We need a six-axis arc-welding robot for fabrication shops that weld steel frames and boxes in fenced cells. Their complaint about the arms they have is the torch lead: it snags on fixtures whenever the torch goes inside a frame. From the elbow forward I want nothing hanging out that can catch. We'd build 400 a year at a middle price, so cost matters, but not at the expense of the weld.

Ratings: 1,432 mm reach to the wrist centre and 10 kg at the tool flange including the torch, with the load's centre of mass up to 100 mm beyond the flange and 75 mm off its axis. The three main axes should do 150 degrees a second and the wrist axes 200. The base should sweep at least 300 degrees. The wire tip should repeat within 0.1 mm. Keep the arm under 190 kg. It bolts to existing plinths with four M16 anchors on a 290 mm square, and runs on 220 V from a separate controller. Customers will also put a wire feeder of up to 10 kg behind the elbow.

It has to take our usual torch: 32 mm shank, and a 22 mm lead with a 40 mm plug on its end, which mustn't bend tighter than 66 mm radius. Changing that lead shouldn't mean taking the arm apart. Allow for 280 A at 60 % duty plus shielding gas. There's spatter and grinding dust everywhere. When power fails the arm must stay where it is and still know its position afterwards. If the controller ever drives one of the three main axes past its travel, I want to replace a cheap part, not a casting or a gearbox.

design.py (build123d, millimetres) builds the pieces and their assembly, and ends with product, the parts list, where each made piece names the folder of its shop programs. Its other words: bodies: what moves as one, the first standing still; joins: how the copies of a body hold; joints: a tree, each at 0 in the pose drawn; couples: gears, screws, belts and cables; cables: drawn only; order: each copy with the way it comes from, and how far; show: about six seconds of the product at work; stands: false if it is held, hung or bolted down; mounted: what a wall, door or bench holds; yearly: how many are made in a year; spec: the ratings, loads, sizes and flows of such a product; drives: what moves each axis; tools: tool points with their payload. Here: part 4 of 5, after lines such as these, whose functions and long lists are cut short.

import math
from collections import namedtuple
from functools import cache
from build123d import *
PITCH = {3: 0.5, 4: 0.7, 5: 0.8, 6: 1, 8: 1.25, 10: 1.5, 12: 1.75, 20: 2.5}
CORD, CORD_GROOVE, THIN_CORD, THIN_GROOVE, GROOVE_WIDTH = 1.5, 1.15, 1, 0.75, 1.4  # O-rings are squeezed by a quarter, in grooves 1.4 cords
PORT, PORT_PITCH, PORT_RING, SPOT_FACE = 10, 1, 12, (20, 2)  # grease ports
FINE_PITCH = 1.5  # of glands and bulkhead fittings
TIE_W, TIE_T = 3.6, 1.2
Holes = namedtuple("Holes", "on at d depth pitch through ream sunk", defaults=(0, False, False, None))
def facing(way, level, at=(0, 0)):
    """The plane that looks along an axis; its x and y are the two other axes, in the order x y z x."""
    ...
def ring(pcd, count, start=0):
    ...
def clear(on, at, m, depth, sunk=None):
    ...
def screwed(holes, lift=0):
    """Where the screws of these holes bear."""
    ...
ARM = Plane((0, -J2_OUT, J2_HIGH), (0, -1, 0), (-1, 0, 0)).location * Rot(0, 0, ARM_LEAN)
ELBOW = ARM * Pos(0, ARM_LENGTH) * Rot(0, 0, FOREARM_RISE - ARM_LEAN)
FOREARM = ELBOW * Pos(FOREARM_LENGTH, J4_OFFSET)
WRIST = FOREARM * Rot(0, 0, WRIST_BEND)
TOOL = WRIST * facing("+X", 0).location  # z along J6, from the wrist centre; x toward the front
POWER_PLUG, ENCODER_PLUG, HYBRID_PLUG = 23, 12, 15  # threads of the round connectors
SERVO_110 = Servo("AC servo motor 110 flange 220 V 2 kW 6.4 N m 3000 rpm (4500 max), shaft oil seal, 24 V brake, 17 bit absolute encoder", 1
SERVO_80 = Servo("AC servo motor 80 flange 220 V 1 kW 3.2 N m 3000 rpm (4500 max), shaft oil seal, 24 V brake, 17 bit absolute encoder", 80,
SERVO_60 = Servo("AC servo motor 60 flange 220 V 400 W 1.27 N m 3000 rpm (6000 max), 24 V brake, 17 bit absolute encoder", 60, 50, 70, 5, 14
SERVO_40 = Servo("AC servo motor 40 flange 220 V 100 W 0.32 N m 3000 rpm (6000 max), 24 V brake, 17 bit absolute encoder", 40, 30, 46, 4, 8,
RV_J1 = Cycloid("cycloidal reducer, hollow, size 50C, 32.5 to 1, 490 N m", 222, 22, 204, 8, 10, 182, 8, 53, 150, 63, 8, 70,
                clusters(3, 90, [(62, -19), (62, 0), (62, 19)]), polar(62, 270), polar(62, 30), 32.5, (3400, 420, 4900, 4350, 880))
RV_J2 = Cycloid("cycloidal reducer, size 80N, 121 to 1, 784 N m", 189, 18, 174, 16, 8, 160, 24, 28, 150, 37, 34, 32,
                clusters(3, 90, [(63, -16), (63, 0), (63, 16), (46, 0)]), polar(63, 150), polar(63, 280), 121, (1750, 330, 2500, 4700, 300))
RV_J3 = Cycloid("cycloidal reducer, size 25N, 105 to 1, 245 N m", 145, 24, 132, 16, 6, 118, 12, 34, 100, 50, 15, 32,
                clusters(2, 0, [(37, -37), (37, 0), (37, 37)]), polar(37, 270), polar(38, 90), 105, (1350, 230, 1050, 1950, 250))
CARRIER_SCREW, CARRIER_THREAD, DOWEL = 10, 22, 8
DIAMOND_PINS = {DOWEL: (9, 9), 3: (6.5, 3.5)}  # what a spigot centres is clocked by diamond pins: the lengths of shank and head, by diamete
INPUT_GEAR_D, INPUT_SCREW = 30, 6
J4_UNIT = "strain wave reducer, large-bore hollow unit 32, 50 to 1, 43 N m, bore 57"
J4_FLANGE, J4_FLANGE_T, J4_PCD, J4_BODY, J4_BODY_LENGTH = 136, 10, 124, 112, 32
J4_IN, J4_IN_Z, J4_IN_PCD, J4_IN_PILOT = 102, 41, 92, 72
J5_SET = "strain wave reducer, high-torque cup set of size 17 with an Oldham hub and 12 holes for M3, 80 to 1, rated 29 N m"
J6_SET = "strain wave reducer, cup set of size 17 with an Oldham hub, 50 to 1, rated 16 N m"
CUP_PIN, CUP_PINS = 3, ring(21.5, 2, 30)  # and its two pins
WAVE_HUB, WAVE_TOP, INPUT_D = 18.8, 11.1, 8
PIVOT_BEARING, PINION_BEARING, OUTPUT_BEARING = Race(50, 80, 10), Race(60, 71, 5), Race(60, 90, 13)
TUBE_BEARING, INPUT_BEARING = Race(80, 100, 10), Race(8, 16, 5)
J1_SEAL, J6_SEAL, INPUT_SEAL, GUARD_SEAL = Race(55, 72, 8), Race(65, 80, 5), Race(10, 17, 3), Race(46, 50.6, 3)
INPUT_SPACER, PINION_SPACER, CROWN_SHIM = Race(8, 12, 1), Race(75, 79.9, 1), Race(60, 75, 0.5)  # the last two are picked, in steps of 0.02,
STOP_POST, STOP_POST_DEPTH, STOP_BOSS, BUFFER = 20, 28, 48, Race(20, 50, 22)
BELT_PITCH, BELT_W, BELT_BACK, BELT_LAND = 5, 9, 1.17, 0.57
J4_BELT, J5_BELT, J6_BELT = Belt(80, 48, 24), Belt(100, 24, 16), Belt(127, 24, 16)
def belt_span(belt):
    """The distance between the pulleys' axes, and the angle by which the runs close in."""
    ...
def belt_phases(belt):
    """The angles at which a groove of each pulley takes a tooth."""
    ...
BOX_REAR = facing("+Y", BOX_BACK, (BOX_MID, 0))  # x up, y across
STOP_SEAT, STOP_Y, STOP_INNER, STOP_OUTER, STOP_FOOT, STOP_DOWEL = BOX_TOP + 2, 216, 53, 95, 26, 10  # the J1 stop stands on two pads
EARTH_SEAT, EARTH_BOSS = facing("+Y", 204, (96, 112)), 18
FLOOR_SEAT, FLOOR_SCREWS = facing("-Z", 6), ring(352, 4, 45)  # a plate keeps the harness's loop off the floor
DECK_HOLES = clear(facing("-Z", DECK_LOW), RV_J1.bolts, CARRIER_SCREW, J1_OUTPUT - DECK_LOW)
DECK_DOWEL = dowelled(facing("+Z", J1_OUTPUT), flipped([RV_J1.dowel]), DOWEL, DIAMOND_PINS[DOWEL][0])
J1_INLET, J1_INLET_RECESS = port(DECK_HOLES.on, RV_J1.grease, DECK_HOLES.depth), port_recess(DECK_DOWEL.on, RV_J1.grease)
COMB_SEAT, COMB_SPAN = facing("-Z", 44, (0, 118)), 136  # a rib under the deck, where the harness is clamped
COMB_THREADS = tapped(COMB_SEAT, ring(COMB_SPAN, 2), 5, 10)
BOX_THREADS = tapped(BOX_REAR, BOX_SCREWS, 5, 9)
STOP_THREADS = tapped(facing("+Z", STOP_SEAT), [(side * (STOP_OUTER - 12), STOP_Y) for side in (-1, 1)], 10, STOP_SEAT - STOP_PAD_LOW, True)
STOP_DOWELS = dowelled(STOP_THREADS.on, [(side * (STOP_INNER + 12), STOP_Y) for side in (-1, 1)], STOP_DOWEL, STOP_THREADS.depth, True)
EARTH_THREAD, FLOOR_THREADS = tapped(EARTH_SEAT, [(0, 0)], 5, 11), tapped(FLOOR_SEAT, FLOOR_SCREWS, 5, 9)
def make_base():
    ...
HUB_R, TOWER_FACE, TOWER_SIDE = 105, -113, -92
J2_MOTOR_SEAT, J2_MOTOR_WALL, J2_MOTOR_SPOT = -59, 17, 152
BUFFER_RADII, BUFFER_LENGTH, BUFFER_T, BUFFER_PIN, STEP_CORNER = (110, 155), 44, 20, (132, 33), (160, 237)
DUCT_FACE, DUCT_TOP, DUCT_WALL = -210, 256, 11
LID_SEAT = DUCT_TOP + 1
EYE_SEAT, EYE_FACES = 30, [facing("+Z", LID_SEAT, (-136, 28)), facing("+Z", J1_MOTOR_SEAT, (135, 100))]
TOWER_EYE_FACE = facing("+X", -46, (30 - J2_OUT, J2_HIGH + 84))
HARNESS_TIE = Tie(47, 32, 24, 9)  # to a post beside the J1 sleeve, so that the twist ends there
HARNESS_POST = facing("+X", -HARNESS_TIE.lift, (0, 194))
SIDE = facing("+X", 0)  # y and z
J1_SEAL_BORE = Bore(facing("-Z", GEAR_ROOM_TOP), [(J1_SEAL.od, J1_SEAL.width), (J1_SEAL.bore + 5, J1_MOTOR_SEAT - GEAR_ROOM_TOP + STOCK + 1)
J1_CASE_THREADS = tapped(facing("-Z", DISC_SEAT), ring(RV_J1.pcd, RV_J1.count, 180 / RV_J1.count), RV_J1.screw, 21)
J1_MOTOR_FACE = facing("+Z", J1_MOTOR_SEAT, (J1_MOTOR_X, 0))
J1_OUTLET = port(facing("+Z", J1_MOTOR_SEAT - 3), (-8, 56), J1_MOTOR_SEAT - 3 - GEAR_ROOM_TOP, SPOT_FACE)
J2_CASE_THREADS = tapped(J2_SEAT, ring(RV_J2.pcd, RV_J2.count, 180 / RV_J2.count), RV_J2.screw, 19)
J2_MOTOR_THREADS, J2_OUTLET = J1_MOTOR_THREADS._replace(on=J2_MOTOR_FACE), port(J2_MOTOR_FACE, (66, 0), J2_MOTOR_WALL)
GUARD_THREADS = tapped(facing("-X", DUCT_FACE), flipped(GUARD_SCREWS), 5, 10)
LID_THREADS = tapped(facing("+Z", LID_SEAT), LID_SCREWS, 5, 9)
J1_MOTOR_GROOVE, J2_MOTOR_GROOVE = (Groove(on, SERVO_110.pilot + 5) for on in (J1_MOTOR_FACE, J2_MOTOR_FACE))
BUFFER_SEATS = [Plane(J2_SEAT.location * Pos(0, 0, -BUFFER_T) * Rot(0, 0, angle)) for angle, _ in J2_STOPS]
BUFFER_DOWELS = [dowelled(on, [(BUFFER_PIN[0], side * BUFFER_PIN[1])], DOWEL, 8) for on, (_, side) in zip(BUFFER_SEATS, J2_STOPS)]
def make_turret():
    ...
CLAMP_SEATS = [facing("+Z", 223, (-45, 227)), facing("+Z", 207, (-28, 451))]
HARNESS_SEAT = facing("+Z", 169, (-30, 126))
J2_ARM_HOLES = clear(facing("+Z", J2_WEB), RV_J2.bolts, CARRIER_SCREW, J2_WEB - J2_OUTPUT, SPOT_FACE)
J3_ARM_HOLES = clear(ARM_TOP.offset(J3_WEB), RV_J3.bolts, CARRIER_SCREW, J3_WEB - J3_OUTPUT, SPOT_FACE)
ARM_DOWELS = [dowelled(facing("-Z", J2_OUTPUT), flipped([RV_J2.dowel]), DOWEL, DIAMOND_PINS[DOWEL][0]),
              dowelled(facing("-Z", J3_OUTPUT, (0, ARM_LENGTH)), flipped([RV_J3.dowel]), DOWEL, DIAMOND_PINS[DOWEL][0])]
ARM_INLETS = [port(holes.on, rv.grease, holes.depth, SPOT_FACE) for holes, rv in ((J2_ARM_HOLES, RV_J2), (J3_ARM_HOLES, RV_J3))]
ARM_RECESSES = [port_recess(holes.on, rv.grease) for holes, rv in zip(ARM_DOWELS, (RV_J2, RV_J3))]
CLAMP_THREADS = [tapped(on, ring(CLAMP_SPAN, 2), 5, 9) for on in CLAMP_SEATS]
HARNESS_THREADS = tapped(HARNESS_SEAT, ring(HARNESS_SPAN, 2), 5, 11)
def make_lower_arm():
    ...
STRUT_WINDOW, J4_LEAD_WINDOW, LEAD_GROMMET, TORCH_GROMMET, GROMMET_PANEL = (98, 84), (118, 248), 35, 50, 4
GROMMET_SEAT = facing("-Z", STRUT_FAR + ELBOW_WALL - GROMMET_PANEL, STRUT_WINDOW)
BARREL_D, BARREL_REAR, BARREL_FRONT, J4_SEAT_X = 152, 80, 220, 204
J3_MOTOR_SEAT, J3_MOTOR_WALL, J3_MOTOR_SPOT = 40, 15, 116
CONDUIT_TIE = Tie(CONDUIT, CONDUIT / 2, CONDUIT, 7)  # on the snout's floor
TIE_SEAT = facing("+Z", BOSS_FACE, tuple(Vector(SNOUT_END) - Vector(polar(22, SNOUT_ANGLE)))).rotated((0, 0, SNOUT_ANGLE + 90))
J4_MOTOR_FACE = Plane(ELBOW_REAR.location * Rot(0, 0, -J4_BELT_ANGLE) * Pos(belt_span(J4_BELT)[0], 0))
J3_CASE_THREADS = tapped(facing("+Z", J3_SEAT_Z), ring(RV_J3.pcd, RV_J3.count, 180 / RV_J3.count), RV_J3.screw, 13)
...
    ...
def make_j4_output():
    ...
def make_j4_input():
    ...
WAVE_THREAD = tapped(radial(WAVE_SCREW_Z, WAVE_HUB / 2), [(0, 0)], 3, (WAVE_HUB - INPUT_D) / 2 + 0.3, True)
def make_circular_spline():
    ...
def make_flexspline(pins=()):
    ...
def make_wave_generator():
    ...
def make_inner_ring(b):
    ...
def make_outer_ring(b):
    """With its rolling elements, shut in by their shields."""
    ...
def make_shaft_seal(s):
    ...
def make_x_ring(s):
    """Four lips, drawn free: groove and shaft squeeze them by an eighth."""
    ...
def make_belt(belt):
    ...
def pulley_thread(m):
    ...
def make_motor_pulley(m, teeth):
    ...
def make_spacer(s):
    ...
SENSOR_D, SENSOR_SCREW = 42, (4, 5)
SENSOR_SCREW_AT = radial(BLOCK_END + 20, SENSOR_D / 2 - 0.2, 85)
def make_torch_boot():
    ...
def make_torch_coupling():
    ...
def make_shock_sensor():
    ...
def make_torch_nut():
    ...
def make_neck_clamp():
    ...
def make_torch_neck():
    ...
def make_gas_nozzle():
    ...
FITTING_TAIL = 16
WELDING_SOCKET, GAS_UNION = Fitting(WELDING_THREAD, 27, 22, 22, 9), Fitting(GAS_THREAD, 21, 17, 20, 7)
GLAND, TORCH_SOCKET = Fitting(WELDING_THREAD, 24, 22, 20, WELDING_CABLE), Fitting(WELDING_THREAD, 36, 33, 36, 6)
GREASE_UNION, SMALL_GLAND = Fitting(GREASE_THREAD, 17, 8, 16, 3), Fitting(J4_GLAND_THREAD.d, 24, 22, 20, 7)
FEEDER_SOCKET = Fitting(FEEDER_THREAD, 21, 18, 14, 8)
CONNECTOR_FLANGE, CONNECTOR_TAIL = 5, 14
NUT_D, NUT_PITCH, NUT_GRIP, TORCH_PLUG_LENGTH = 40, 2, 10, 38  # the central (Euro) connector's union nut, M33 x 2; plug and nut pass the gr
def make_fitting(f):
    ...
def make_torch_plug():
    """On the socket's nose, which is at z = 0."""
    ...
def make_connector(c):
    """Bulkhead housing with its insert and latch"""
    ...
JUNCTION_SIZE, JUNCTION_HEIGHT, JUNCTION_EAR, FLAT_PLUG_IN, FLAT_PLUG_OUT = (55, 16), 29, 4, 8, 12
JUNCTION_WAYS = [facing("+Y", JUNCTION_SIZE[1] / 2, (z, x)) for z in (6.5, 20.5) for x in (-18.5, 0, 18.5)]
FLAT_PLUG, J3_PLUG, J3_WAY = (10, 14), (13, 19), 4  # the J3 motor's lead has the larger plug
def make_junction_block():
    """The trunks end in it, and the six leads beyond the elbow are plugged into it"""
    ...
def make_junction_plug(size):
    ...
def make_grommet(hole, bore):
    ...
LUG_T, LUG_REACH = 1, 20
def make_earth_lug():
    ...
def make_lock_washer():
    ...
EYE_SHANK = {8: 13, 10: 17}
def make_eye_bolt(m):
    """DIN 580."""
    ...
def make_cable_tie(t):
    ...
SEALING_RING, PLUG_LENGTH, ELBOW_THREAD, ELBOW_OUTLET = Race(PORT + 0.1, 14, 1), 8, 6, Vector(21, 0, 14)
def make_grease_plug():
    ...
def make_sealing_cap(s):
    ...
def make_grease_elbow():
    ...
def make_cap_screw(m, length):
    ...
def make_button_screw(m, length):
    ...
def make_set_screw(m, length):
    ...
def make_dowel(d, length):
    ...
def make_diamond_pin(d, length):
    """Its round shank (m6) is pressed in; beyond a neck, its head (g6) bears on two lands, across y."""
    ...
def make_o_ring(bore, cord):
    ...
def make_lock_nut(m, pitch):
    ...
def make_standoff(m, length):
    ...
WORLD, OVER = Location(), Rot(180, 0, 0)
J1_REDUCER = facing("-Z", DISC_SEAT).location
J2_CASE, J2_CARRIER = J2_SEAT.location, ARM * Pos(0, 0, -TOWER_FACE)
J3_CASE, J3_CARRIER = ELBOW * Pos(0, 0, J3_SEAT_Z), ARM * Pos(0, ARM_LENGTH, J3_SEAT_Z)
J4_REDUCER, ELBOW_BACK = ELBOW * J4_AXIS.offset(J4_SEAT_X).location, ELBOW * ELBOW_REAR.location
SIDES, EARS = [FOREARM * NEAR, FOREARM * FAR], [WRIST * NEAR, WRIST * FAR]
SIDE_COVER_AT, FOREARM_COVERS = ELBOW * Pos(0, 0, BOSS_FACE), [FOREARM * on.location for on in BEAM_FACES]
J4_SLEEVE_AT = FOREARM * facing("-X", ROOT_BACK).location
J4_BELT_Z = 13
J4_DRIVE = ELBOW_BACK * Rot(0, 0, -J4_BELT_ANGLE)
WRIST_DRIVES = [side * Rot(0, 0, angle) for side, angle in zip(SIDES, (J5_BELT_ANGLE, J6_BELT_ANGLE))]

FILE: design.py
TUBE = J4_DRIVE * Rot(0, 0, belt_phases(J4_BELT)[0]) * Pos(0, 0, BARREL_REAR + J4_IN_Z - J4_SEAT_X)
INPUTS = [drive * Rot(0, 0, belt_phases(belt)[0]) for drive, belt in zip(WRIST_DRIVES, (J5_BELT, J6_BELT))]
INPUT_BEARINGS = [side * Pos(0, 0, INPUT_SEAT + k * INPUT_SPAN) for side in SIDES for k in range(2)]

J1_MOTOR = J1_MOTOR_FACE.location * OVER * Rot(0, 0, -90)
J2_MOTOR, J3_MOTOR = J2_CASE * Pos(0, 0, TOWER_FACE - J2_MOTOR_SEAT), ELBOW * Pos(0, 0, J3_MOTOR_SEAT) * Rot(0, 0, 180)
J4_PLATE_AT = ELBOW * J4_MOTOR_FACE.location
J4_MOTOR, WRIST_MOTORS = J4_PLATE_AT, [FOREARM * on.location for on in (J5_MOTOR_FACE, J6_MOTOR_FACE)]
J1_ROTOR, J4_ROTOR = J1_MOTOR * Rot(0, 0, 90), J4_PLATE_AT * Rot(0, 0, belt_phases(J4_BELT)[1])
WRIST_ROTORS = [drive * Pos(belt_span(belt)[0], 0, PLATE_SEAT) * Rot(0, 0, belt_phases(belt)[1]) for drive, belt in zip(WRIST_DRIVES, (J5_BELT, J6_BELT))]
J4_PULLEY, WRIST_PULLEYS = J4_ROTOR * Pos(0, 0, J4_BELT_Z), [rotor * Pos(0, 0, BELT_Z - PLATE_SEAT) * OVER for rotor in WRIST_ROTORS]

LARGE_MOTORS = [(J1_MOTOR, SERVO_110, 0), (J2_MOTOR, SERVO_110, 0), (J3_MOTOR, SERVO_80, 55)]  # with the angle of their plugs
SMALL_MOTORS = [(J4_MOTOR, SERVO_60, 0), (WRIST_MOTORS[0], SERVO_40, 90), (WRIST_MOTORS[1], SERVO_40, -90)]
POWER_PLUGS, ENCODER_PLUGS, HYBRID_PLUGS = ([at * sockets(m)[k].location * Rot(0, 0, turn) for at, m, turn in motors] for motors, k in ((LARGE_MOTORS, 0), (LARGE_MOTORS, 1), (SMALL_MOTORS, 0)))

PANEL, PLATFORM_AT, POST_AT = BOX_REAR.location, ELBOW * PLATFORM.location, ELBOW * POST.location
CONNECTORS = [PANEL * Pos(*c.at, TAPPED_PLATE) for c in PANEL_CONNECTORS]
EARTH, GREASE_NIPPLE = PANEL * Pos(EARTH_AT) * OVER, PANEL * Pos(*GREASE_INLET, TAPPED_PLATE)
BOARD = PANEL * Pos(*BOARD_AT, TAPPED_PLATE - STANDOFF_LENGTH - BOARD_T) * Rot(0, 0, 180)
HATCH, EARTHS = PANEL * Pos(*HATCH_AT, TAPPED_PLATE), [EARTH, EARTH_SEAT.location * Rot(0, 0, 180)]
BRACKET_AT, FEEDER_SOCKET_AT = PLATFORM_AT * Pos(0, 0, THICK), PLATFORM_AT * Pos(*FEEDER_OUTLET, THICK)
JUNCTION_AT = ELBOW * JUNCTION_SEAT.location
JUNCTION_PLUGS = [JUNCTION_AT * on.location for k, on in enumerate(JUNCTION_WAYS) if k != J3_WAY]
J2_BUFFERS, BUFFERS = [BUFFER_SEATS[0].location, BUFFER_SEATS[1].offset(BUFFER_T).location * OVER], [ELBOW * at for at in screwed(J3_POST_HOLES)]
WELDING_SOCKETS, GAS_UNIONS = ([PANEL * Pos(*inlet, TAPPED_PLATE), PLATFORM_AT * Pos(outlet) * OVER] for inlet, outlet in ((WELDING_INLET, WELDING_OUTLET), (GAS_INLET, GAS_OUTLET)))
GUARD_GLAND = facing("-X", DUCT_FACE - THIN, GLAND_AT).location
TORCH_SOCKET_PLACE = BRACKET_AT * leg_plane(SOCKET_BRACKET.flanges[0], THICK).location * Pos(*TORCH_SOCKET_AT, THICK)
GROMMETS, J4_GLAND = [ELBOW_BACK * GROMMET_HOLE.on.location, ELBOW * GROMMET_SEAT.location], ELBOW * J4_GLAND_THREAD.on.location

# Grease goes in at each reducer's carrier, for J1 by a tube from the rear plate, and out beside its motor.
GREASE_ELBOW = screwed(J1_INLET)[0] * Rot(0, 0, -90)
GREASE_PORTS = [frame * screwed(holes)[0] for frame, holes in ((WORLD, J1_OUTLET), (WORLD, J2_OUTLET), (ARM, ARM_INLETS[0]), (ARM, ARM_INLETS[1]), (ELBOW, J3_OUTLET))]

# ---------------------------------------------------------------- screws, pins and O-rings

STANDARDS = {"Cap screw": ("ISO4762", make_cap_screw), "Button screw": ("ISO7380", make_button_screw), "Set screw": ("ISO4026", make_set_screw),
             "Dowel": ("ISO2338", make_dowel), "Diamond pin": ("hardened diamond locating pin, shank m6, head g6,", make_diamond_pin), "O-ring": ("ORING", make_o_ring),
             "Lock nut": ("ISO4035", make_lock_nut), "Standoff": ("STANDOFF", make_standoff)}
Fixing = namedtuple("Fixing", "piece body places")


def fixing(piece, body, frame, holes, lift=0):
    return Fixing(piece, body, [frame * at for at in screwed(holes, lift)])


def diamond_pins(d, body, frame, *groups):
    """Each is pressed to the floor of its hole, with its relief toward the axis."""
    return Fixing(f"Diamond pin {d}x{sum(DIAMOND_PINS[d]):g}", body,
                  [frame * at * Rot(0, 0, math.degrees(math.atan2(y, x))) for holes in groups for at, (x, y) in zip(screwed(holes, -holes.depth), holes.at)])


def motor_screws(piece, body, frame, m):
    return fixing(piece, body, frame, clear(facing("-Z", -m.flange), ring(m.pcd, 4, 45), m.screw, m.flange))


def o_ring(bore, body, face):
    return Fixing(f"O-ring {bore}x{CORD}", body, [face * Pos(0, 0, CORD / 2 - CORD_GROOVE)])


def seated(groove, body, frame):
    return Fixing(f"O-ring {groove.bore}x{groove.cord}", body, [frame * groove.on.location * Pos(0, 0, groove.cord / 2 - groove.depth)])


def lock_nut(f, body, at, t):
    return Fixing(f"Lock nut M{f.thread}x{FINE_PITCH}", body, [at * OVER * Pos(0, 0, t)])


FIXINGS = {
    "J1 dowel": diamond_pins(DOWEL, "base", WORLD, DECK_DOWEL),
    "J1 inlet seal": fixing(f"O-ring {PORT_RING}x{CORD}", "base", WORLD, J1_INLET_RECESS, CORD / 2),
    "J1 carrier seal": o_ring(RV_J1.bore + 4, "base", J1_REDUCER * Pos(0, 0, RV_J1.out_z)),
    "comb": fixing("Cap screw M5x30", "base", WORLD, COMB_THREADS, COMB.height),
    "J1 carrier": fixing("Cap screw M10x35", "base", WORLD, DECK_HOLES),
    "J1 stop": fixing("Cap screw M10x35", "base", WORLD, STOP_THREADS, STOP_T),
    "stop dowels": fixing("Dowel 10x30", "base", WORLD, STOP_DOWELS, -15),
    "floor plate": fixing("Button screw M5x10", "base", WORLD, FLOOR_THREADS, THIN),
    "connector plate": fixing("Cap screw M5x12", "base", WORLD, BOX_THREADS, TAPPED_PLATE),
    "connectors": fixing("Cap screw M4x10", "base", PANEL, sheet_threads(CONNECTOR_PLATE)[0], CONNECTOR_FLANGE),
    "earth": Fixing("Cap screw M5x8", "base", [EARTH * Pos(0, 0, 3 * LUG_T)]),
    "base earth": fixing("Cap screw M5x12", "base", WORLD, EARTH_THREAD, 3 * LUG_T),
    "hatch": fixing("Cap screw M4x8", "base", PANEL, sheet_threads(CONNECTOR_PLATE)[2], THIN),
    "standoffs": Fixing("Standoff M3x25", "base", [PANEL * Pos(x, y, TAPPED_PLATE) * OVER for x, y in STANDOFFS_AT]),
    "board": Fixing("Cap screw M3x10", "base", [BOARD * Pos(x, y) * OVER for x, y in BOARD_HOLES]),
    "welding inlet": lock_nut(WELDING_SOCKET, "base", WELDING_SOCKETS[0], TAPPED_PLATE),
    "gas inlet": lock_nut(GAS_UNION, "base", GAS_UNIONS[0], TAPPED_PLATE),
    "grease inlet": lock_nut(GREASE_UNION, "base", GREASE_NIPPLE, TAPPED_PLATE),
    "J1 case seal": o_ring(RV_J1.spigot, "turret", J1_REDUCER * OVER),
    "J1 case": fixing("Cap screw M10x40", "turret", WORLD, J1_CASE_THREADS, RV_J1.flange),
    "J1 wheel": fixing("Cap screw M5x16", "J1 input", Pos(0, 0, WHEEL_LOW), WHEEL_HOLES),
    "J1 pinion": Fixing("Set screw M5x5", "J1 rotor", [J1_ROTOR * PINION_THREAD.on.location]),
    "J1 motor seal": seated(J1_MOTOR_GROOVE, "turret", WORLD),
    "J1 motor": motor_screws("Cap screw M8x20", "turret", J1_MOTOR, SERVO_110),
    "J2 case seal": o_ring(RV_J2.spigot, "turret", J2_CASE * OVER),
    "J2 case": fixing("Cap screw M8x35", "turret", WORLD, J2_CASE_THREADS, RV_J2.flange),
    "J2 motor seal": seated(J2_MOTOR_GROOVE, "turret", WORLD),
    "buffer pins": Fixing("Dowel 8x24", "turret", [screwed(holes, -holes.depth)[0] for holes in BUFFER_DOWELS]),
    "J2 motor": motor_screws("Cap screw M8x20", "turret", J2_MOTOR, SERVO_110),
    "J2 input gear": fixing(f"Cap screw M6x{J2_INPUT_SCREW}", "J2 rotor", J2_MOTOR, shaft_thread(SERVO_110), J2_INPUT_SCREW - INPUT_GRIP),
    "guard": fixing("Button screw M5x10", "turret", WORLD, GUARD_THREADS, THIN),
    "gland": lock_nut(GLAND, "turret", GUARD_GLAND, THIN),
    "lid": fixing("Button screw M5x10", "turret", WORLD, LID_THREADS, THIN),
    "arm dowels": diamond_pins(DOWEL, "lower arm", ARM, *ARM_DOWELS),
    "arm inlet seals": Fixing(f"O-ring {PORT_RING}x{CORD}", "lower arm", [ARM * screwed(holes, CORD / 2)[0] for holes in ARM_RECESSES]),
    "J2 carrier seal": o_ring(RV_J2.bore + 4, "lower arm", J2_CARRIER * Pos(0, 0, RV_J2.out_z)),
    "J2 carrier": fixing("Cap screw M10x35", "lower arm", ARM, J2_ARM_HOLES),
    "J3 carrier seal": o_ring(RV_J3.bore + 4, "lower arm", J3_CARRIER * Pos(0, 0, RV_J3.out_z)),
    "J3 carrier": fixing("Cap screw M10x35", "lower arm", ARM, J3_ARM_HOLES),
    "cable clamps": Fixing("Cap screw M5x25", "lower arm", [ARM * at for holes in CLAMP_THREADS for at in screwed(holes, CABLE_SADDLE.height)]),
    "harness clamp": fixing("Cap screw M5x35", "lower arm", ARM, HARNESS_THREADS, HARNESS_SADDLE.height),
    "J3 case seal": o_ring(RV_J3.spigot, "elbow", J3_CASE * OVER),
    "J3 case": fixing("Cap screw M6x35", "elbow", ELBOW, J3_CASE_THREADS, RV_J3.flange),
    "J3 motor seal": seated(J3_MOTOR_GROOVE, "elbow", ELBOW),
    "J3 posts": fixing("Dowel 20x50", "elbow", ELBOW, J3_POST_HOLES, -STOP_POST_DEPTH),
    "J3 motor": motor_screws("Cap screw M6x16", "elbow", J3_MOTOR, SERVO_80),
    "J3 input gear": fixing(f"Cap screw M6x{J3_INPUT_SCREW}", "J3 rotor", J3_MOTOR, shaft_thread(SERVO_80), J3_INPUT_SCREW - INPUT_GRIP),
    "J4 case": fixing("Cap screw M5x20", "elbow", ELBOW, J4_CASE_THREADS, J4_FLANGE_T),
    "drive tube": fixing("Cap screw M4x12", "J4 input", TUBE * Pos(0, 0, TUBE_FLANGE_T) * OVER, TUBE_HOLES),
    "J4 plate": fixing("Cap screw M5x12", "elbow", ELBOW, J4_PLATE_THREADS, TAPPED_PLATE),
    "J4 motor": motor_screws("Cap screw M5x12", "elbow", J4_MOTOR, SERVO_60),
    "J4 pulley": fixing("Set screw M4x5", "J4 rotor", J4_PULLEY, pulley_thread(SERVO_60)),
    "belt cover": fixing("Cap screw M4x12", "elbow", ELBOW_BACK, BELT_COVER_HOLES),
    "coil pan": fixing("Cap screw M4x12", "elbow", ELBOW_BACK, PAN_HOLES),
    "elbow cover": fixing("Cap screw M4x12", "elbow", SIDE_COVER_AT, SIDE_COVER_HOLES),
    "feeder post": fixing("Cap screw M6x16", "elbow", ELBOW, PAD_THREADS, POST_T),
    "welding outlet": lock_nut(WELDING_SOCKET, "elbow", WELDING_SOCKETS[1], THICK),
    "gas outlet": lock_nut(GAS_UNION, "elbow", GAS_UNIONS[1], THICK),
    "torch socket": lock_nut(TORCH_SOCKET, "elbow", TORCH_SOCKET_PLACE, THICK),
    "socket bracket": fixing("Cap screw M4x8", "elbow", PLATFORM_AT, sheet_threads(FEEDER_PLATFORM)[0], THICK),
    "feeder socket": lock_nut(FEEDER_SOCKET, "elbow", FEEDER_SOCKET_AT, THICK),
    "junction": fixing("Cap screw M4x12", "elbow", ELBOW, JUNCTION_THREADS, JUNCTION_EAR),
    "J4 sleeve": fixing("Cap screw M3x10", "forearm", J4_SLEEVE_AT, COLLAR_THREADS, J4_COLLAR_SEAT),
    "cup pins": diamond_pins(CUP_PIN, "wrist", WRIST, CUP_DOWELS),
    "wrist grease": Fixing("Set screw M5x6", "wrist", [WRIST * screwed(holes, -1)[0] for holes in WRIST_PORTS]),
    "J4 dowel": fixing("Dowel 5x12", "forearm", FOREARM, ROOT_DOWEL, -ROOT_DOWEL.depth),
    "J4 output": fixing("Cap screw M5x20", "forearm", FOREARM * Pos(ROOT_HOLES.depth, 0) * ROOT_HOLES.on.location, ROOT_HOLES._replace(on=facing("-Z", 0))),
    "retainer": fixing("Button screw M5x16", "wrist", WRIST, RETAINER_THREADS, RETAINER_T),
    "retainer seal": seated(RETAINER_GROOVE, "wrist", WRIST),
    "tool flange": fixing("Cap screw M3x16", "tool", TOOL, FLANGE_HOLES),
    "tool dowel": fixing("Dowel 4x10", "tool", TOOL, TOOL_DOWEL, -TOOL_DOWEL.depth),
    "torch holder": fixing("Cap screw M4x20", "tool", TOOL, HOLDER_HOLES._replace(on=facing("+Z", HOLDER_RING_END))),
    "pinch": fixing("Cap screw M6x30", "tool", TOOL, PINCH_HOLE),
}
for k, (axis, cup, cup_screw, covers) in enumerate((("J5", "wrist", 16, NEAR_COVER_HOLES), ("J6", "J6 pinion", 12, FAR_COVER_HOLES))):
    FIXINGS |= {
        f"{axis} trunnion": fixing("Cap screw M3x10", "forearm", SIDES[k], TRUNNION_HOLES),
        f"{axis} cup": fixing(f"Cap screw M5x{cup_screw}", cup, EARS[k], WASHER_HOLES),
        f"{axis} trunnion seal": seated(CAP_GROOVE._replace(on=SPLINE_THREADS.on), "forearm", SIDES[k]),
        f"{axis} cap seal": seated(CAP_GROOVE, "forearm", SIDES[k]),
        f"{axis} cap": fixing("Cap screw M3x12", "forearm", SIDES[k], CAP_HOLES),
        f"{axis} wave generator": fixing("Set screw M3x5", f"{axis} input", INPUTS[k], WAVE_THREAD, FLAT_R + 5 - WAVE_HUB / 2),
        f"{axis} pulley": Fixing("Button screw M4x10", f"{axis} input", [INPUTS[k] * Pos(0, 0, PULLEY_END + END_WASHER.width)]),
        f"{axis} motor": motor_screws("Cap screw M4x10", "forearm", WRIST_MOTORS[k], SERVO_40),
        f"{axis} motor pulley": fixing("Set screw M4x5", f"{axis} rotor", WRIST_PULLEYS[k], pulley_thread(SERVO_40)),
        f"{axis} plate": fixing("Cap screw M4x12", "forearm", FOREARM, PLATE_THREADS[k], TAPPED_PLATE),
        f"{axis} cover": fixing("Cap screw M4x12", "forearm", FOREARM_COVERS[k], covers),
    }


def size_of(piece):
    return [float(n) for n in piece.rsplit(" ", 1)[1].lstrip("M").split("x")]


@cache
def standard(piece):
    return STANDARDS[piece.rsplit(" ", 1)[0]][1](*size_of(piece))


def fitted(piece):
    return [at * standard(piece) for f in FIXINGS.values() if f.piece == piece for at in f.places]


if __name__ == "__main__":
    assembly = Compound(children=[
        WORLD * make_base(),  # Base-1
        WORLD * make_j1_sleeve(),  # J1 sleeve-1
        Pos(0, 0, STOP_SEAT) * make_j1_stop(),  # J1 stop-1
        *[at * make_j2_buffer() for at in J2_BUFFERS],  # J2 buffer
        *[at * make_spacer(BUFFER) for at in BUFFERS],  # Stop buffer
        FLOOR_SEAT.location * make_floor_plate(),  # Floor plate-1
        HATCH * make_battery_hatch(),  # Battery hatch-1
        PANEL * make_connector_plate(),  # Connector plate-1
        CONNECTORS[0] * make_connector(PANEL_CONNECTORS[0]),  # Power connector-1
        CONNECTORS[1] * make_connector(PANEL_CONNECTORS[1]),  # Signal connector-1
        *[at * Pos(0, 0, z) * make_lock_washer() for at in EARTHS for z in (0, 2 * LUG_T)],  # Lock washer
        *[at * Pos(0, 0, LUG_T) * make_earth_lug() for at in EARTHS],  # Earth lug
        GREASE_NIPPLE * make_fitting(GREASE_UNION),  # Grease nipple-1
        GREASE_ELBOW * make_grease_elbow(),  # Grease elbow-1

        COMB_SEAT.location * make_harness_comb(),  # Harness comb-1
        BOARD * make_battery_board(),  # Battery board-1
        J1_REDUCER * make_cycloid_carrier(RV_J1),  # J1 reducer carrier-1
        J1_REDUCER * make_cycloid_discs(RV_J1),  # J1 reducer discs-1
        J1_REDUCER * make_cycloid_bearings(RV_J1),  # J1 reducer bearings-1
        J1_REDUCER * make_cycloid_case(RV_J1),  # J1 reducer case-1
        J1_REDUCER * make_centre_gear(),  # J1 reducer input-1
        Pos(0, 0, WHEEL_LOW) * make_j1_wheel(),  # J1 wheel-1
        J1_ROTOR * make_j1_pinion(),  # J1 pinion-1
        WORLD * make_turret(),  # Turret-1
        J1_SEAL_BORE.on.location * Pos(0, 0, -J1_SEAL.width) * make_shaft_seal(J1_SEAL),  # J1 seal-1
        SIDE.offset(DUCT_FACE - THIN).location * make_cable_guard(),  # Cable guard-1
        GUARD_GLAND * make_fitting(GLAND),  # Cable gland-1
        Pos(0, 0, LID_SEAT) * make_duct_lid(),  # Duct lid-1
        *[on.location * Rot(0, 0, -35) * make_eye_bolt(8) for on in EYE_FACES],  # Eye bolt
        TOWER_EYE_FACE.location * Rot(0, 0, 90) * make_eye_bolt(10),  # Tower eye bolt-1
        *[at * make_servo_stator(SERVO_110) for at in (J1_MOTOR, J2_MOTOR)],  # Main motor stator
        *[at * make_servo_brake(SERVO_110) for at in (J1_MOTOR, J2_MOTOR)],  # Main motor brake
        *[at * make_servo_encoder(SERVO_110) for at in (J1_MOTOR, J2_MOTOR)],  # Main motor encoder
        *[at * make_servo_rotor(SERVO_110) for at in (J1_ROTOR, J2_MOTOR)],  # Main motor rotor
        J2_CASE * make_cycloid_case(RV_J2),  # J2 reducer case-1
        J2_CASE * make_cycloid_bearings(RV_J2),  # J2 reducer bearings-1
        J2_CARRIER * make_cycloid_discs(RV_J2),  # J2 reducer discs-1
        J2_CARRIER * make_cycloid_carrier(RV_J2),  # J2 reducer carrier-1
        J2_MOTOR * make_input_gear(SERVO_110, J2_INPUT_SCREW),  # J2 reducer input-1
        ARM * make_lower_arm(),  # Lower arm-1
        *[ARM * on.location * make_cable_clamp() for on in CLAMP_SEATS],  # Cable clamp
        ARM * HARNESS_SEAT.location * make_harness_clamp(),  # Harness clamp-1
        J3_CARRIER * make_cycloid_carrier(RV_J3),  # J3 reducer carrier-1
        J3_CARRIER * make_cycloid_discs(RV_J3),  # J3 reducer discs-1
        J3_CASE * make_cycloid_bearings(RV_J3),  # J3 reducer bearings-1
        J3_CASE * make_cycloid_case(RV_J3),  # J3 reducer case-1
        J3_MOTOR * make_input_gear(SERVO_80, J3_INPUT_SCREW),  # J3 reducer input-1
        J3_MOTOR * make_servo_stator(SERVO_80),  # J3 motor stator-1
        J3_MOTOR * make_servo_brake(SERVO_80),  # J3 motor brake-1
        J3_MOTOR * make_servo_encoder(SERVO_80),  # J3 motor encoder-1
        J3_MOTOR * make_servo_rotor(SERVO_80),  # J3 motor rotor-1
        ELBOW * make_elbow_housing(),  # Elbow housing-1
        SIDE_COVER_AT * make_elbow_cover(),  # Elbow cover-1
        ELBOW_BACK * make_coil_pan(),  # Coil pan-1
        *[ELBOW_BACK * on.location * make_cable_tie(COIL_TIE) for on in COIL_SEATS],  # Coil tie
        ELBOW_BACK * make_belt_cover(),  # J4 belt cover-1
        GROMMETS[0] * make_grommet(TORCH_GROMMET, NUT_D + 4),  # Torch grommet-1
        GROMMETS[1] * make_grommet(LEAD_GROMMET, 28),  # Grommet-1
        J4_GLAND * make_fitting(SMALL_GLAND),  # Small gland-1
        ELBOW * TIE_SEAT.location * make_cable_tie(CONDUIT_TIE),  # Conduit tie-1
        HARNESS_POST.location * make_cable_tie(HARNESS_TIE),  # Harness tie-1
        *[FOREARM * on.location * make_cable_tie(LEAD_TIE) for on in LEAD_SEATS],  # Lead tie
        POST_AT * make_feeder_post(),  # Feeder post-1
        *[ELBOW * Pos(0, 0, z) * make_post_gusset() for z in (-POST_HALF - THICK, POST_HALF)],  # Post gusset
        PLATFORM_AT * make_feeder_platform(),  # Feeder platform-1
        BRACKET_AT * make_socket_bracket(),  # Socket bracket-1
        FEEDER_SOCKET_AT * make_fitting(FEEDER_SOCKET),  # Feeder socket-1
        JUNCTION_AT * make_junction_block(),  # Junction block-1
        *[at * make_junction_plug(FLAT_PLUG) for at in JUNCTION_PLUGS],  # Junction plug
        JUNCTION_AT * JUNCTION_WAYS[J3_WAY].location * make_junction_plug(J3_PLUG),  # Junction power plug-1
        TORCH_SOCKET_PLACE * make_fitting(TORCH_SOCKET),  # Torch socket-1
        TORCH_SOCKET_PLACE * Pos(0, 0, TORCH_SOCKET.height) * make_torch_plug(),  # Torch plug-1
        J4_PLATE_AT * make_j4_motor_plate(),  # J4 motor plate-1
        J4_MOTOR * make_servo_stator(SERVO_60),  # J4 motor stator-1
        J4_MOTOR * make_servo_brake(SERVO_60),  # J4 motor brake-1
        J4_MOTOR * make_servo_encoder(SERVO_60),  # J4 motor encoder-1
        J4_ROTOR * make_servo_rotor(SERVO_60),  # J4 motor rotor-1
        J4_PULLEY * make_motor_pulley(SERVO_60, J4_BELT.motor),  # J4 motor pulley-1
        J4_DRIVE * Pos(0, 0, J4_BELT_Z) * make_belt(J4_BELT),  # J4 belt-1
        TUBE * make_drive_tube(),  # Drive tube-1
        TUBE * Pos(0, 0, TUBE_SHOULDER) * make_inner_ring(TUBE_BEARING),  # Tube bearing inner-1
        TUBE * Pos(0, 0, TUBE_SHOULDER) * make_outer_ring(TUBE_BEARING),  # Tube bearing outer-1
        TUBE * OVER * Pos(0, 0, J4_IN_Z) * make_j4_input(),  # J4 reducer input-1
        J4_REDUCER * make_j4_case(),  # J4 reducer case-1
        J4_REDUCER * make_j4_output(),  # J4 reducer output-1
        FOREARM * make_forearm(),  # Forearm-1
        J4_SLEEVE_AT * make_j4_sleeve(),  # J4 sleeve-1
        FOREARM_COVERS[0] * make_j5_belt_cover(),  # J5 belt cover-1
        FOREARM_COVERS[1] * make_j6_belt_cover(),  # J6 belt cover-1
        *[at * make_wrist_motor_plate() for at in WRIST_MOTORS],  # Wrist motor plate
        *[at * make_servo_stator(SERVO_40) for at in WRIST_MOTORS],  # Wrist motor stator
        *[at * make_servo_brake(SERVO_40) for at in WRIST_MOTORS],  # Wrist motor brake
        *[at * make_servo_encoder(SERVO_40) for at in WRIST_MOTORS],  # Wrist motor encoder
        *[at * make_servo_rotor(SERVO_40) for at in WRIST_ROTORS],  # Wrist motor rotor
        *[at * make_motor_pulley(SERVO_40, J5_BELT.motor) for at in WRIST_PULLEYS],  # Wrist motor pulley
        WRIST_DRIVES[0] * Pos(0, 0, BELT_Z) * make_belt(J5_BELT),  # J5 belt-1
        WRIST_DRIVES[1] * Pos(0, 0, BELT_Z) * make_belt(J6_BELT),  # J6 belt-1
        *[at * make_wrist_pulley() for at in INPUTS],  # Wrist pulley
        *[at * Pos(0, 0, z) * make_spacer(INPUT_SPACER) for at in INPUTS for z in (CAP_LIP, CAP_TOP)],  # Spacer
        *[at * Pos(0, 0, PULLEY_END) * make_spacer(END_WASHER) for at in INPUTS],  # End washer
        *[at * make_input_shaft() for at in INPUTS],  # Input shaft
        *[at * make_inner_ring(INPUT_BEARING) for at in INPUT_BEARINGS],  # Input bearing inner
        *[at * make_outer_ring(INPUT_BEARING) for at in INPUT_BEARINGS],  # Input bearing outer
        *[at * make_input_cap() for at in SIDES],  # Input cap
        *[at * make_trunnion() for at in SIDES],  # Trunnion
        *[at * Pos(0, 0, TRUNNION_SEAT - PIVOT_SHIM) * make_trunnion_shim() for at in SIDES],  # Trunnion shim
        *[at * Pos(0, 0, SEAL_TOP) * OVER * make_shaft_seal(INPUT_SEAL) for at in SIDES],  # Input seal
        *[at * make_cup_washer() for at in EARS],  # Cup washer
        INPUTS[0] * make_wave_generator(),  # J5 wave generator-1
        SIDES[0] * make_circular_spline(),  # J5 circular spline-1
        EARS[0] * make_flexspline(CUP_PINS),  # J5 flexspline-1
        INPUTS[1] * make_wave_generator(),  # J6 wave generator-1
        SIDES[1] * make_circular_spline(),  # J6 circular spline-1
        EARS[1] * make_flexspline(),  # J6 flexspline-1
        *[at * Pos(0, 0, PIVOT_SEAT) * make_inner_ring(PIVOT_BEARING) for at in SIDES],  # Pivot bearing inner
        *[at * Pos(0, 0, PIVOT_SEAT) * make_outer_ring(PIVOT_BEARING) for at in EARS],  # Pivot bearing outer
        EARS[1] * Pos(0, 0, PINION_RACE) * make_inner_ring(PINION_BEARING),  # Pinion bearing inner-1
        EARS[1] * Pos(0, 0, PINION_RACE) * make_outer_ring(PINION_BEARING),  # Pinion bearing outer-1
        EARS[1] * Pos(0, 0, PINION_RACE - PINION_SPACER.width) * make_spacer(PINION_SPACER),  # Pinion spacer-1
        EARS[1] * make_pinion_carrier(),  # Pinion carrier-1
        EARS[1] * make_bevel_pinion(),  # Bevel pinion-1
        WRIST * make_wrist_housing(),  # Wrist housing-1
        EARS[1] * Pos(0, 0, PINION_FLOOR - 0.5 - DATUM_PLUG.width) * make_sealing_cap(DATUM_PLUG),  # Datum plug-1
        TOOL * make_gear_guard(),  # Gear guard-1
        TOOL * Pos(0, 0, GUARD_SEAL_AT) * make_x_ring(GUARD_SEAL),  # Guard seal-1
        TOOL * make_crown_shaft(),  # Crown shaft-1
        TOOL * Pos(0, 0, CROWN_SEAT) * make_spacer(CROWN_SHIM),  # Crown shim-1
        TOOL * Pos(0, 0, OUTPUT_SEAT) * make_inner_ring(OUTPUT_BEARING),  # Output bearing inner-1
        TOOL * Pos(0, 0, OUTPUT_SEAT) * make_outer_ring(OUTPUT_BEARING),  # Output bearing outer-1
        TOOL * Pos(0, 0, WRIST_END) * make_spacer(RETAINER_SHIM),  # Retainer shim-1
        TOOL * Pos(0, 0, WRIST_FACE) * make_bearing_retainer(),  # Bearing retainer-1
        TOOL * Pos(0, 0, WRIST_FACE + RETAINER_TOP) * OVER * make_shaft_seal(J6_SEAL),  # J6 seal-1
        TOOL * make_tool_flange(),  # Tool flange-1
        TOOL * make_torch_holder(),  # Torch holder-1
        TOOL * make_torch_boot(),  # Torch boot-1
        TOOL * make_torch_coupling(),  # Torch coupling-1
        TOOL * make_shock_sensor(),  # Shock sensor-1
        TOOL * SENSOR_SCREW_AT.location * make_set_screw(*SENSOR_SCREW),  # Sensor screw-1
        TOOL * make_torch_nut(),  # Torch nut-1
        TOOL * make_neck_clamp(),  # Neck clamp-1
        TOOL * make_torch_neck(),  # Torch neck-1
        TOOL * make_gas_nozzle(),  # Gas nozzle-1
        *[at * make_plug(POWER_PLUG) for at in POWER_PLUGS],  # Power plug
        *[at * make_plug(ENCODER_PLUG) for at in ENCODER_PLUGS],  # Encoder plug
        *[at * make_plug(HYBRID_PLUG) for at in HYBRID_PLUGS],  # Hybrid plug
        *[at * make_fitting(WELDING_SOCKET) for at in WELDING_SOCKETS],  # Welding terminal
        *[at * make_fitting(GAS_UNION) for at in GAS_UNIONS],  # Gas union
        *[at * make_spacer(SEALING_RING) for at in GREASE_PORTS],  # Sealing ring
        *[at * Pos(0, 0, SEALING_RING.width) * make_grease_plug() for at in GREASE_PORTS],  # Grease plug
        *fitted("Button screw M4x10"),  # Button screw M4x10
        *fitted("Button screw M5x10"),  # Button screw M5x10
        *fitted("Button screw M5x16"),  # Button screw M5x16
        *fitted("Cap screw M3x10"),  # Cap screw M3x10
        *fitted("Cap screw M3x12"),  # Cap screw M3x12
        *fitted("Cap screw M3x16"),  # Cap screw M3x16
        *fitted("Cap screw M4x8"),  # Cap screw M4x8
        *fitted("Cap screw M4x10"),  # Cap screw M4x10
        *fitted("Cap screw M4x12"),  # Cap screw M4x12
        *fitted("Cap screw M4x20"),  # Cap screw M4x20
        *fitted("Cap screw M5x8"),  # Cap screw M5x8
        *fitted("Cap screw M5x12"),  # Cap screw M5x12
        *fitted("Cap screw M5x16"),  # Cap screw M5x16
        *fitted("Cap screw M5x20"),  # Cap screw M5x20
        *fitted("Cap screw M5x25"),  # Cap screw M5x25
        *fitted("Cap screw M5x30"),  # Cap screw M5x30
        *fitted("Cap screw M5x35"),  # Cap screw M5x35
        *fitted("Cap screw M6x16"),  # Cap screw M6x16
        *fitted("Cap screw M6x30"),  # Cap screw M6x30
        *fitted("Cap screw M6x35"),  # Cap screw M6x35
        *fitted("Cap screw M6x45"),  # Cap screw M6x45
        *fitted("Cap screw M6x55"),  # Cap screw M6x55
        *fitted("Cap screw M8x20"),  # Cap screw M8x20
        *fitted("Cap screw M8x35"),  # Cap screw M8x35
        *fitted("Cap screw M10x35"),  # Cap screw M10x35
        *fitted("Cap screw M10x40"),  # Cap screw M10x40
        *fitted("Dowel 4x10"),  # Dowel 4x10
        *fitted("Dowel 5x12"),  # Dowel 5x12
        *fitted("Dowel 8x24"),  # Dowel 8x24
        *fitted("Dowel 10x30"),  # Dowel 10x30
        *fitted("Dowel 20x50"),  # Dowel 20x50
        *fitted("Diamond pin 3x10"),  # Diamond pin 3x10
        *fitted("Diamond pin 8x18"),  # Diamond pin 8x18
        *fitted("Lock nut M12x1.5"),  # Lock nut M12x1.5
        *fitted("Lock nut M16x1.5"),  # Lock nut M16x1.5
        *fitted("Lock nut M20x1.5"),  # Lock nut M20x1.5
        *fitted("O-ring 12x1.5"),  # O-ring 12x1.5
        *fitted("O-ring 36x1.5"),  # O-ring 36x1.5
        *fitted("O-ring 46x1"),  # O-ring 46x1
        *fitted("O-ring 73x1.5"),  # O-ring 73x1.5
        *fitted("O-ring 74x1.5"),  # O-ring 74x1.5
        *fitted("O-ring 94x1.5"),  # O-ring 94x1.5
        *fitted("O-ring 100x1.5"),  # O-ring 100x1.5
        *fitted("O-ring 118x1.5"),  # O-ring 118x1.5
        *fitted("O-ring 160x1.5"),  # O-ring 160x1.5
        *fitted("O-ring 182x1.5"),  # O-ring 182x1.5
        *fitted("Set screw M3x5"),  # Set screw M3x5
        *fitted("Set screw M4x5"),  # Set screw M4x5
        *fitted("Set screw M5x5"),  # Set screw M5x5
        *fitted("Set screw M5x6"),  # Set screw M5x6
        *fitted("Standoff M3x25"),  # Standoff M3x25
    ])

# ---------------------------------------------------------------- the product

BLUE, DARK, GREY = "#146ee1 paint", "#46484b paint", "#8d9094 paint"


def xyz(at):
    return [round(v, 3) + 0 for v in (at.position if isinstance(at, Location) else at)]


def way(frame, sign=1):
    return [round(sign * v, 6) + 0 for v in frame.z_axis.direction]


def made(name, material, finish):
    return {name: {"folder": name.lower().replace(" ", "_"), "material": material, "finish": finish}}


def bought(name, sold_as, material, finish, grams, *threads):
    return {name: {"bought": sold_as, "material": material, "finish": finish, "grams": round(grams, 1)} | ({"threads": sum(threads, [])} if threads else {})}


def inside(holes):
    return [{"male": False, "d": holes.d, "pitch": holes.pitch, "from": xyz(at), "to": xyz(at * Pos(0, 0, -holes.depth))} for at in screwed(holes)]


def outside(d, pitch, length, on=Plane.XY):
    return [{"male": True, "d": d, "pitch": pitch, "from": xyz(on.location), "to": xyz(on.offset(length).location)}]


def servo(name, m):
    plugs = [outside(d, 1, SOCKET_HEIGHT, on) for on, (_, d) in zip(sockets(m), m.sockets)]
    return (bought(f"{name} stator", m.name, "aluminium, iron and copper", "#303032 paint", 0.58 * m.grams) | bought(f"{name} brake", m.name, "steel", "#303032 paint", 0.17 * m.grams)
            | bought(f"{name} encoder", m.name, "aluminium", "#303032 paint", 0.05 * m.grams, *plugs)
            | bought(f"{name} rotor", m.name, "steel", "bright steel", 0.2 * m.grams, *[inside(shaft_thread(m))] * (m.shaft > INPUT_SCREW + 10)))


def cycloid(axis, rv, *input_threads):
    threads = {"case": [], "bearings": [], "discs": [], "carrier": [inside(carrier_threads(rv))], "input": input_threads}
    return {k: v for part, grams in zip(threads, rv.grams) for k, v in bought(f"{axis} reducer {part}", rv.name, "alloy steel", "bright steel", grams, *threads[part]).items()}


def cup_set(axis, name):
    return (bought(f"{axis} circular spline", name, "cast iron", "grey steel", 75) | bought(f"{axis} flexspline", name, "alloy steel", "bright steel", 30)
            | bought(f"{axis} wave generator", name, "bearing steel", "bright steel", 45, inside(WAVE_THREAD)))


def bearing(name, sold_as, grams):
    return bought(f"{name} inner", sold_as, "bearing steel", "ground steel", 0.4 * grams) | bought(f"{name} outer", sold_as, "bearing steel", "ground steel", 0.6 * grams)


def having(entry, **words):
    return {name: piece | words for name, piece in entry.items()}


def belt(name, b):
    return having(bought(name, f"timing belt HTD 5M, {BELT_W} wide, endless, {b.teeth * BELT_PITCH} long, {b.teeth} teeth", "rubber", "black rubber", 0.153 * b.teeth), flexible=True)


def plug(name, sold_as, d):
    return bought(name, sold_as, "zinc", "black plastic", 4 * d, inside(Holes(facing("-Z", 2), [(0, 0)], d, SOCKET_HEIGHT - 2, 1)))


def fitting(name, sold_as, material, finish, grams, f):
    return bought(name, sold_as, material, finish, grams, outside(f.thread, FINE_PITCH, -FITTING_TAIL))


TORCH = "robot welding torch for a hollow wrist, 350 A, air-cooled, 22 degree neck, with shock sensor 24 V, locating pin and a swivel for its lead"
JUNCTION_UNIT = "connector block with six keyed, latching crimp plugs: one of 6 pins, 250 V 23 A, and five of 12 pins, 250 V 10 A"
PIECES = {}

for entry in [
    made("Base", "cast iron", BLUE), made("Turret", "cast iron", BLUE), made("Lower arm", "ductile iron", BLUE),
    *[made(name, "aluminium A356", BLUE) for name in ("Elbow housing", "Wrist housing", "Elbow cover", "J4 belt cover", "J5 belt cover", "J6 belt cover")],  # the foundry tempers A356 to T6
    having(made("Forearm", "aluminium A356", BLUE), inside="#26282c paint"),
    *[made(name, "case-hardening steel 16MnCr5", "ground steel") for name in ("J1 wheel", "J1 pinion")], *[made(name, "wear steel 450 HB", "ground steel") for name in ("Bevel pinion", "Crown shaft")],
    *[made(name, "steel C45", "bright steel") for name in ("Input shaft", "Cup washer", "Pinion carrier")], made("J1 sleeve", "steel C45", "blackened steel"),
    made("Trunnion", "alloy steel 42CrMo4", "bright steel"), made("Tool flange", "alloy steel 42CrMo4", "nickel"), made("J1 stop", "mild steel S235", "blackened steel"),
    *[made(name, "aluminium 6061-T6", "aluminium") for name in ("Drive tube", "J4 sleeve", "Input cap", "Wrist pulley", "Torch holder", "Cable clamp")],
    made("Harness clamp", "acetal (POM)", "black plastic"),
    *[made(name, "mild steel S235", DARK) for name in ("Connector plate", "Cable guard", "Duct lid")],
    *[made(name, "mild steel S235", GREY) for name in ("Feeder post", "Feeder platform")],
    *[made(name, "mild steel S235", "zinc steel") for name in ("J4 motor plate", "Wrist motor plate")], made("Battery board", "FR4", "green"),
    *[made(name, "aluminium 6061-T6", "aluminium") for name in ("Harness comb", "Gear guard")],
    made("Bearing retainer", "steel C45", "nickel"), made("J2 buffer", "rubber", "#146ee1 plastic"), made("Trunnion shim", "stainless steel 304", "bright steel"),
    *[made(name, "mild steel S235", DARK) for name in ("Battery hatch", "Floor plate")], *[made(name, "mild steel S235", GREY) for name in ("Socket bracket", "Post gusset")],
    made("Coil pan", "PA12", "black plastic"),
    servo("Main motor", SERVO_110), servo("J3 motor", SERVO_80), servo("J4 motor", SERVO_60), servo("Wrist motor", SERVO_40),
    cycloid("J1", RV_J1, inside(CENTRE_THREADS)), cycloid("J2", RV_J2), cycloid("J3", RV_J3),
    bought("J4 reducer case", J4_UNIT, "alloy steel", "bright steel", 1500), bought("J4 reducer output", J4_UNIT, "alloy steel", "bright steel", 750, inside(J4_OUT_THREADS)),
    bought("J4 reducer input", J4_UNIT, "alloy steel", "bright steel", 650, inside(J4_IN_THREADS)), cup_set("J5", J5_SET), cup_set("J6", J6_SET),
    bearing("Tube bearing", "ball bearing 6816, 80 x 100 x 10, C3, with non-contact shields", 150), bearing("Pivot bearing", "ball bearing 16010, 50 x 80 x 10, sealed", 180),
    bearing("Pinion bearing", "crossed roller bearing RAU6005, 60 x 71 x 5", 38), bearing("Input bearing", "ball bearing 688, 8 x 16 x 5, C3, shielded", 4),
    bearing("Output bearing", "crossed roller bearing RB6013, 60 x 90 x 13", 300),
    bought("J1 seal", "rotary shaft seal 55 x 72 x 8, type A, nbr", "rubber", "black rubber", 28), bought("J6 seal", "rotary shaft seal 65 x 80 x 5, type A, nbr", "rubber", "black rubber", 16),
    bought("Input seal", "rotary shaft seal 10 x 17 x 3, type G, nbr", "rubber", "black rubber", 1),
    having(bought("Guard seal", "X-ring 45.69 x 2.62 for a rotary shaft, nbr", "rubber", "black rubber", 1), flexible=True),
    bought("Stop buffer", "polyurethane buffer sleeve 20 x 50 x 22, 90 Shore A", "TPU", "#146ee1 plastic", 44),
    bought("Junction block", JUNCTION_UNIT, "PA66", "black plastic", 52), *[bought(name, JUNCTION_UNIT, "PA66", "white plastic", grams) for name, grams in (("Junction plug", 4), ("Junction power plug", 8))],
    fitting("Feeder socket", "M16 round panel socket, keyed, 8 pins, 60 V 7 A", "zinc", "nickel", 22, FEEDER_SOCKET),
    belt("J4 belt", J4_BELT), belt("J5 belt", J5_BELT), belt("J6 belt", J6_BELT),
    bought("J4 motor pulley", "timing pulley HTD 5M, 24 teeth, 9 mm belt, bore 14, keyway", "aluminium", "aluminium", 42, inside(pulley_thread(SERVO_60))),
    bought("Wrist motor pulley", "timing pulley HTD 5M, 16 teeth, 9 mm belt, bore 8", "aluminium", "aluminium", 17, inside(pulley_thread(SERVO_40))),
    bought("End washer", "large washer ISO 7093 M4, 4.3 x 12 x 1, 300 HV", "steel", "zinc steel", 0.8),
    bought("Spacer", "ground steel spacer ring 8 x 12 x 1", "steel", "ground steel", 0.5), bought("Pinion spacer", "ground bearing spacer ring 75 x 80 x 1", "steel", "ground steel", 5),
    bought("Crown shim", "shim ring DIN 988 60 x 75 x 0.5", "steel", "bright steel", 6), bought("Retainer shim", "ground bearing shim ring 80 x 90 x 0.5", "steel", "ground steel", 5),
    bought("Datum plug", "sealing cap DIN 443 10, to press in", "steel", "zinc steel", 1),
    bought("Torch boot", TORCH, "rubber", "black rubber", 30), bought("Torch coupling", TORCH, "copper", "copper", 100), bought("Shock sensor", TORCH, "aluminium", "white paint", 420),
    bought("Torch nut", TORCH, "PA6-GF30", "black plastic", 40), bought("Neck clamp", TORCH, "copper", "copper", 115), bought("Torch neck", TORCH, "copper", "black plastic", 70),
    bought("Gas nozzle", TORCH, "copper", "nickel", 90), bought("Sensor screw", TORCH, "steel", "blackened steel", 0.4),
    plug("Power plug", "M23 angled motor plug, keyed, 6 pins, 630 V 30 A", POWER_PLUG), plug("Encoder plug", "M12 angled encoder plug, keyed, 8 pins, 30 V 2 A", ENCODER_PLUG),
    plug("Hybrid plug", "M15 angled hybrid motor plug, keyed, 12 pins, 250 V 9 A", HYBRID_PLUG),
    bought("Power connector", "modular industrial connector size 16B, bulkhead housing with latch, 9 pins of 40 A, 29 of 10 A and earth, 250 V", "aluminium", "grey paint", 330),
    bought("Signal connector", "industrial connector size 10B, bulkhead housing with latch, 42 pins and earth, 250 V 10 A", "aluminium", "grey paint", 210),
    fitting("Welding terminal", "insulated welding feed-through M20 x 1.5, 400 A", "copper", "copper", 105, WELDING_SOCKET),
    fitting("Gas union", "push-in bulkhead union M16 x 1.5, 10 mm tube, 10 bar", "brass", "nickel", 48, GAS_UNION),
    fitting("Cable gland", "nylon cable gland M20 x 1.5 with a long thread, for 14 mm cable", "PA6", "black plastic", 13, GLAND),
    fitting("Small gland", "split nylon cable gland M20 x 1.5 with a long thread, for a 7 mm cable that has its plug on", "PA6", "black plastic", 14, SMALL_GLAND),
    fitting("Grease nipple", "bulkhead grease nipple M12 x 1.5, for 6 mm tube", "steel", "zinc steel", 24, GREASE_UNION),
    bought("Grease elbow", "grease line elbow M10 x 1, sealed thread, swivelling, for 6 mm tube", "brass", "nickel", 26, outside(PORT, PORT_PITCH, -ELBOW_THREAD)),
    *[having(bought(name, f"cable tie {TIE_W} x {length}, nylon, 180 N", "PA66", "black plastic", length / 230), flexible=True) for name, length in (("Conduit tie", 140), ("Harness tie", 300), ("Lead tie", 140), ("Coil tie", 140))],
    bought("Torch socket", "insulated central torch socket M20 x 1.5, 400 A, with gas and wire inlets", "brass", "grey plastic", 190,
           outside(TORCH_SOCKET.thread, FINE_PITCH, -FITTING_TAIL), outside(TORCH_SOCKET.body, NUT_PITCH, -NUT_GRIP - 1, facing("+Z", TORCH_SOCKET.height))),
    bought("Torch plug", "central torch plug with union nut M33 x 2, 400 A, sold on the torch's lead", "brass", "black plastic", 140,
           inside(Holes(facing("-Z", -NUT_GRIP), [(0, 0)], TORCH_SOCKET.body, NUT_GRIP, NUT_PITCH))),
    having(bought("Torch grommet", "rubber grommet for a 50 mm hole, 50 x 44, 4 mm panel", "rubber", "black rubber", 9), flexible=True),
    having(bought("Grommet", "rubber grommet for a 35 mm hole, 35 x 28, 4 mm panel", "rubber", "black rubber", 6), flexible=True),
    bought("Earth lug", "earth lug, ring terminal M5 for 6 mm2", "copper", "tin", 3), bought("Lock washer", "serrated lock washer DIN 6798 A 5.3", "spring steel", "zinc steel", 0.4),
    bought("Eye bolt", "eye bolt DIN580 M8, 140 kg, steel C15E, zinc-plated", "forged steel C15E", "zinc steel", 47, outside(8, PITCH[8], -EYE_SHANK[8])),
    bought("Tower eye bolt", "eye bolt DIN580 M10, 230 kg, steel C15E, zinc-plated", "forged steel C15E", "zinc steel", 95, outside(10, PITCH[10], -EYE_SHANK[10])),
    bought("Grease plug", "screw plug DIN908 M10x1, steel, hexagon socket 5", "mild steel S235", "zinc steel", 7.3, outside(PORT, PORT_PITCH, -PLUG_LENGTH)),
    bought("Sealing ring", "flat sealing ring DIN 7603 10 x 14 x 1, copper, for M10", "copper", "copper", 0.6),
]:
    PIECES |= entry
for f in FIXINGS.values():
    kind, size = f.piece.rsplit(" ", 1)
    PIECES[f.piece] = {"bought": f"{STANDARDS[kind][0]} {size}"} | ({"finish": "blackened steel"} if kind == "Cap screw" else {})
PIECES |= bought("Dowel 20x50", "hardened dowel pin ISO 8734, 20 m6 x 50, 58 HRC", "bearing steel", "ground steel", 123)
for name, grams in (("Diamond pin 3x10", 0.5), ("Diamond pin 8x18", 5.6)):
    PIECES |= bought(name, PIECES[name]["bought"], "bearing steel", "ground steel", grams)


def named(*names):
    """Copies by name; a name without a number is its piece's first copy."""
    return [name if name[-2] == "-" else f"{name}-1" for name in names]


def copies(role):
    roles = [r for r, f in FIXINGS.items() if f.piece == FIXINGS[role].piece]
    first = sum(len(FIXINGS[r].places) for r in roles[:roles.index(role)])
    return [f"{FIXINGS[role].piece}-{first + k + 1}" for k in range(len(FIXINGS[role].places))]


def parts(unit, *names, n=1):
    return [f"{unit} {name}-{n}" for name in names]


def stoppers(*ports):
    return [f"{name}-{n}" for n in ports for name in ("Sealing ring", "Grease plug")]


MOTOR_CASE, BOTH_RINGS = ("stator", "brake", "encoder"), ("inner", "outer")
CYCLOID_FIXED, CYCLOID_TURNING = ("case", "bearings"), ("carrier", "discs")
TORCH_PARTS = named("Torch boot", "Torch coupling", "Shock sensor", "Sensor screw", "Torch nut", "Neck clamp", "Torch neck", "Gas nozzle")
JUNCTION_PARTS = named("Junction block", "Junction power plug", *[f"Junction plug-{k + 1}" for k in range(len(JUNCTION_PLUGS))])
BODIES = {
    "base": named("Base", "J1 sleeve", "J1 stop", "Connector plate", "Power connector", "Signal connector", "Battery board", "Earth lug", "Lock washer", "Lock washer-2",
                  "Welding terminal", "Gas union", "Grease nipple", "Grease elbow", "Harness comb", "Floor plate", "Battery hatch", "Earth lug-2", "Lock washer-3", "Lock washer-4")
    + parts("J1 reducer", *CYCLOID_TURNING),
    "turret": named("Turret", "J1 seal", "Cable guard", "Cable gland", "Duct lid", "Eye bolt", "Eye bolt-2", "Power plug", "Power plug-2", "Encoder plug", "Encoder plug-2",
                    "Harness tie", "Tower eye bolt", "J2 buffer", "J2 buffer-2", *stoppers(1, 2))
    + parts("J1 reducer", *CYCLOID_FIXED) + parts("J2 reducer", *CYCLOID_FIXED) + parts("Main motor", *MOTOR_CASE) + parts("Main motor", *MOTOR_CASE, n=2),
    "lower arm": named("Lower arm", "Cable clamp", "Cable clamp-2", "Harness clamp", *stoppers(3, 4))
    + parts("J2 reducer", *CYCLOID_TURNING) + parts("J3 reducer", *CYCLOID_TURNING),
    "elbow": named("Elbow housing", "Elbow cover", "J4 belt cover", "Grommet", "Feeder post", "Feeder platform", "Torch socket", "Welding terminal-2", "Gas union-2", "J4 motor plate", "J4 belt",
                   "Tube bearing outer", "J4 reducer case", "Power plug-3", "Encoder plug-3", "Hybrid plug", "Small gland", "Conduit tie", *stoppers(5),
                   "Stop buffer", "Stop buffer-2", "Post gusset", "Post gusset-2", "Coil pan", "Coil tie", "Torch plug", "Torch grommet", "Socket bracket", "Feeder socket", *JUNCTION_PARTS)
    + parts("J3 reducer", *CYCLOID_FIXED) + parts("J3 motor", *MOTOR_CASE) + parts("J4 motor", *MOTOR_CASE),
    "forearm": named("Forearm", "J4 sleeve", "J4 reducer output", "J5 belt cover", "J6 belt cover", "J5 belt", "J6 belt", "J5 circular spline", "J6 circular spline",
                     "Lead tie", "Lead tie-2", "Coil tie-2", "Hybrid plug-2", "Hybrid plug-3", *[f"Input bearing outer-{n}" for n in range(1, 5)])
    + [f"{name}-{n}" for n in (1, 2) for name in ("Wrist motor plate", "Input cap", "Input seal", "Trunnion", "Trunnion shim", "Pivot bearing inner", *[f"Wrist motor {part}" for part in MOTOR_CASE])],
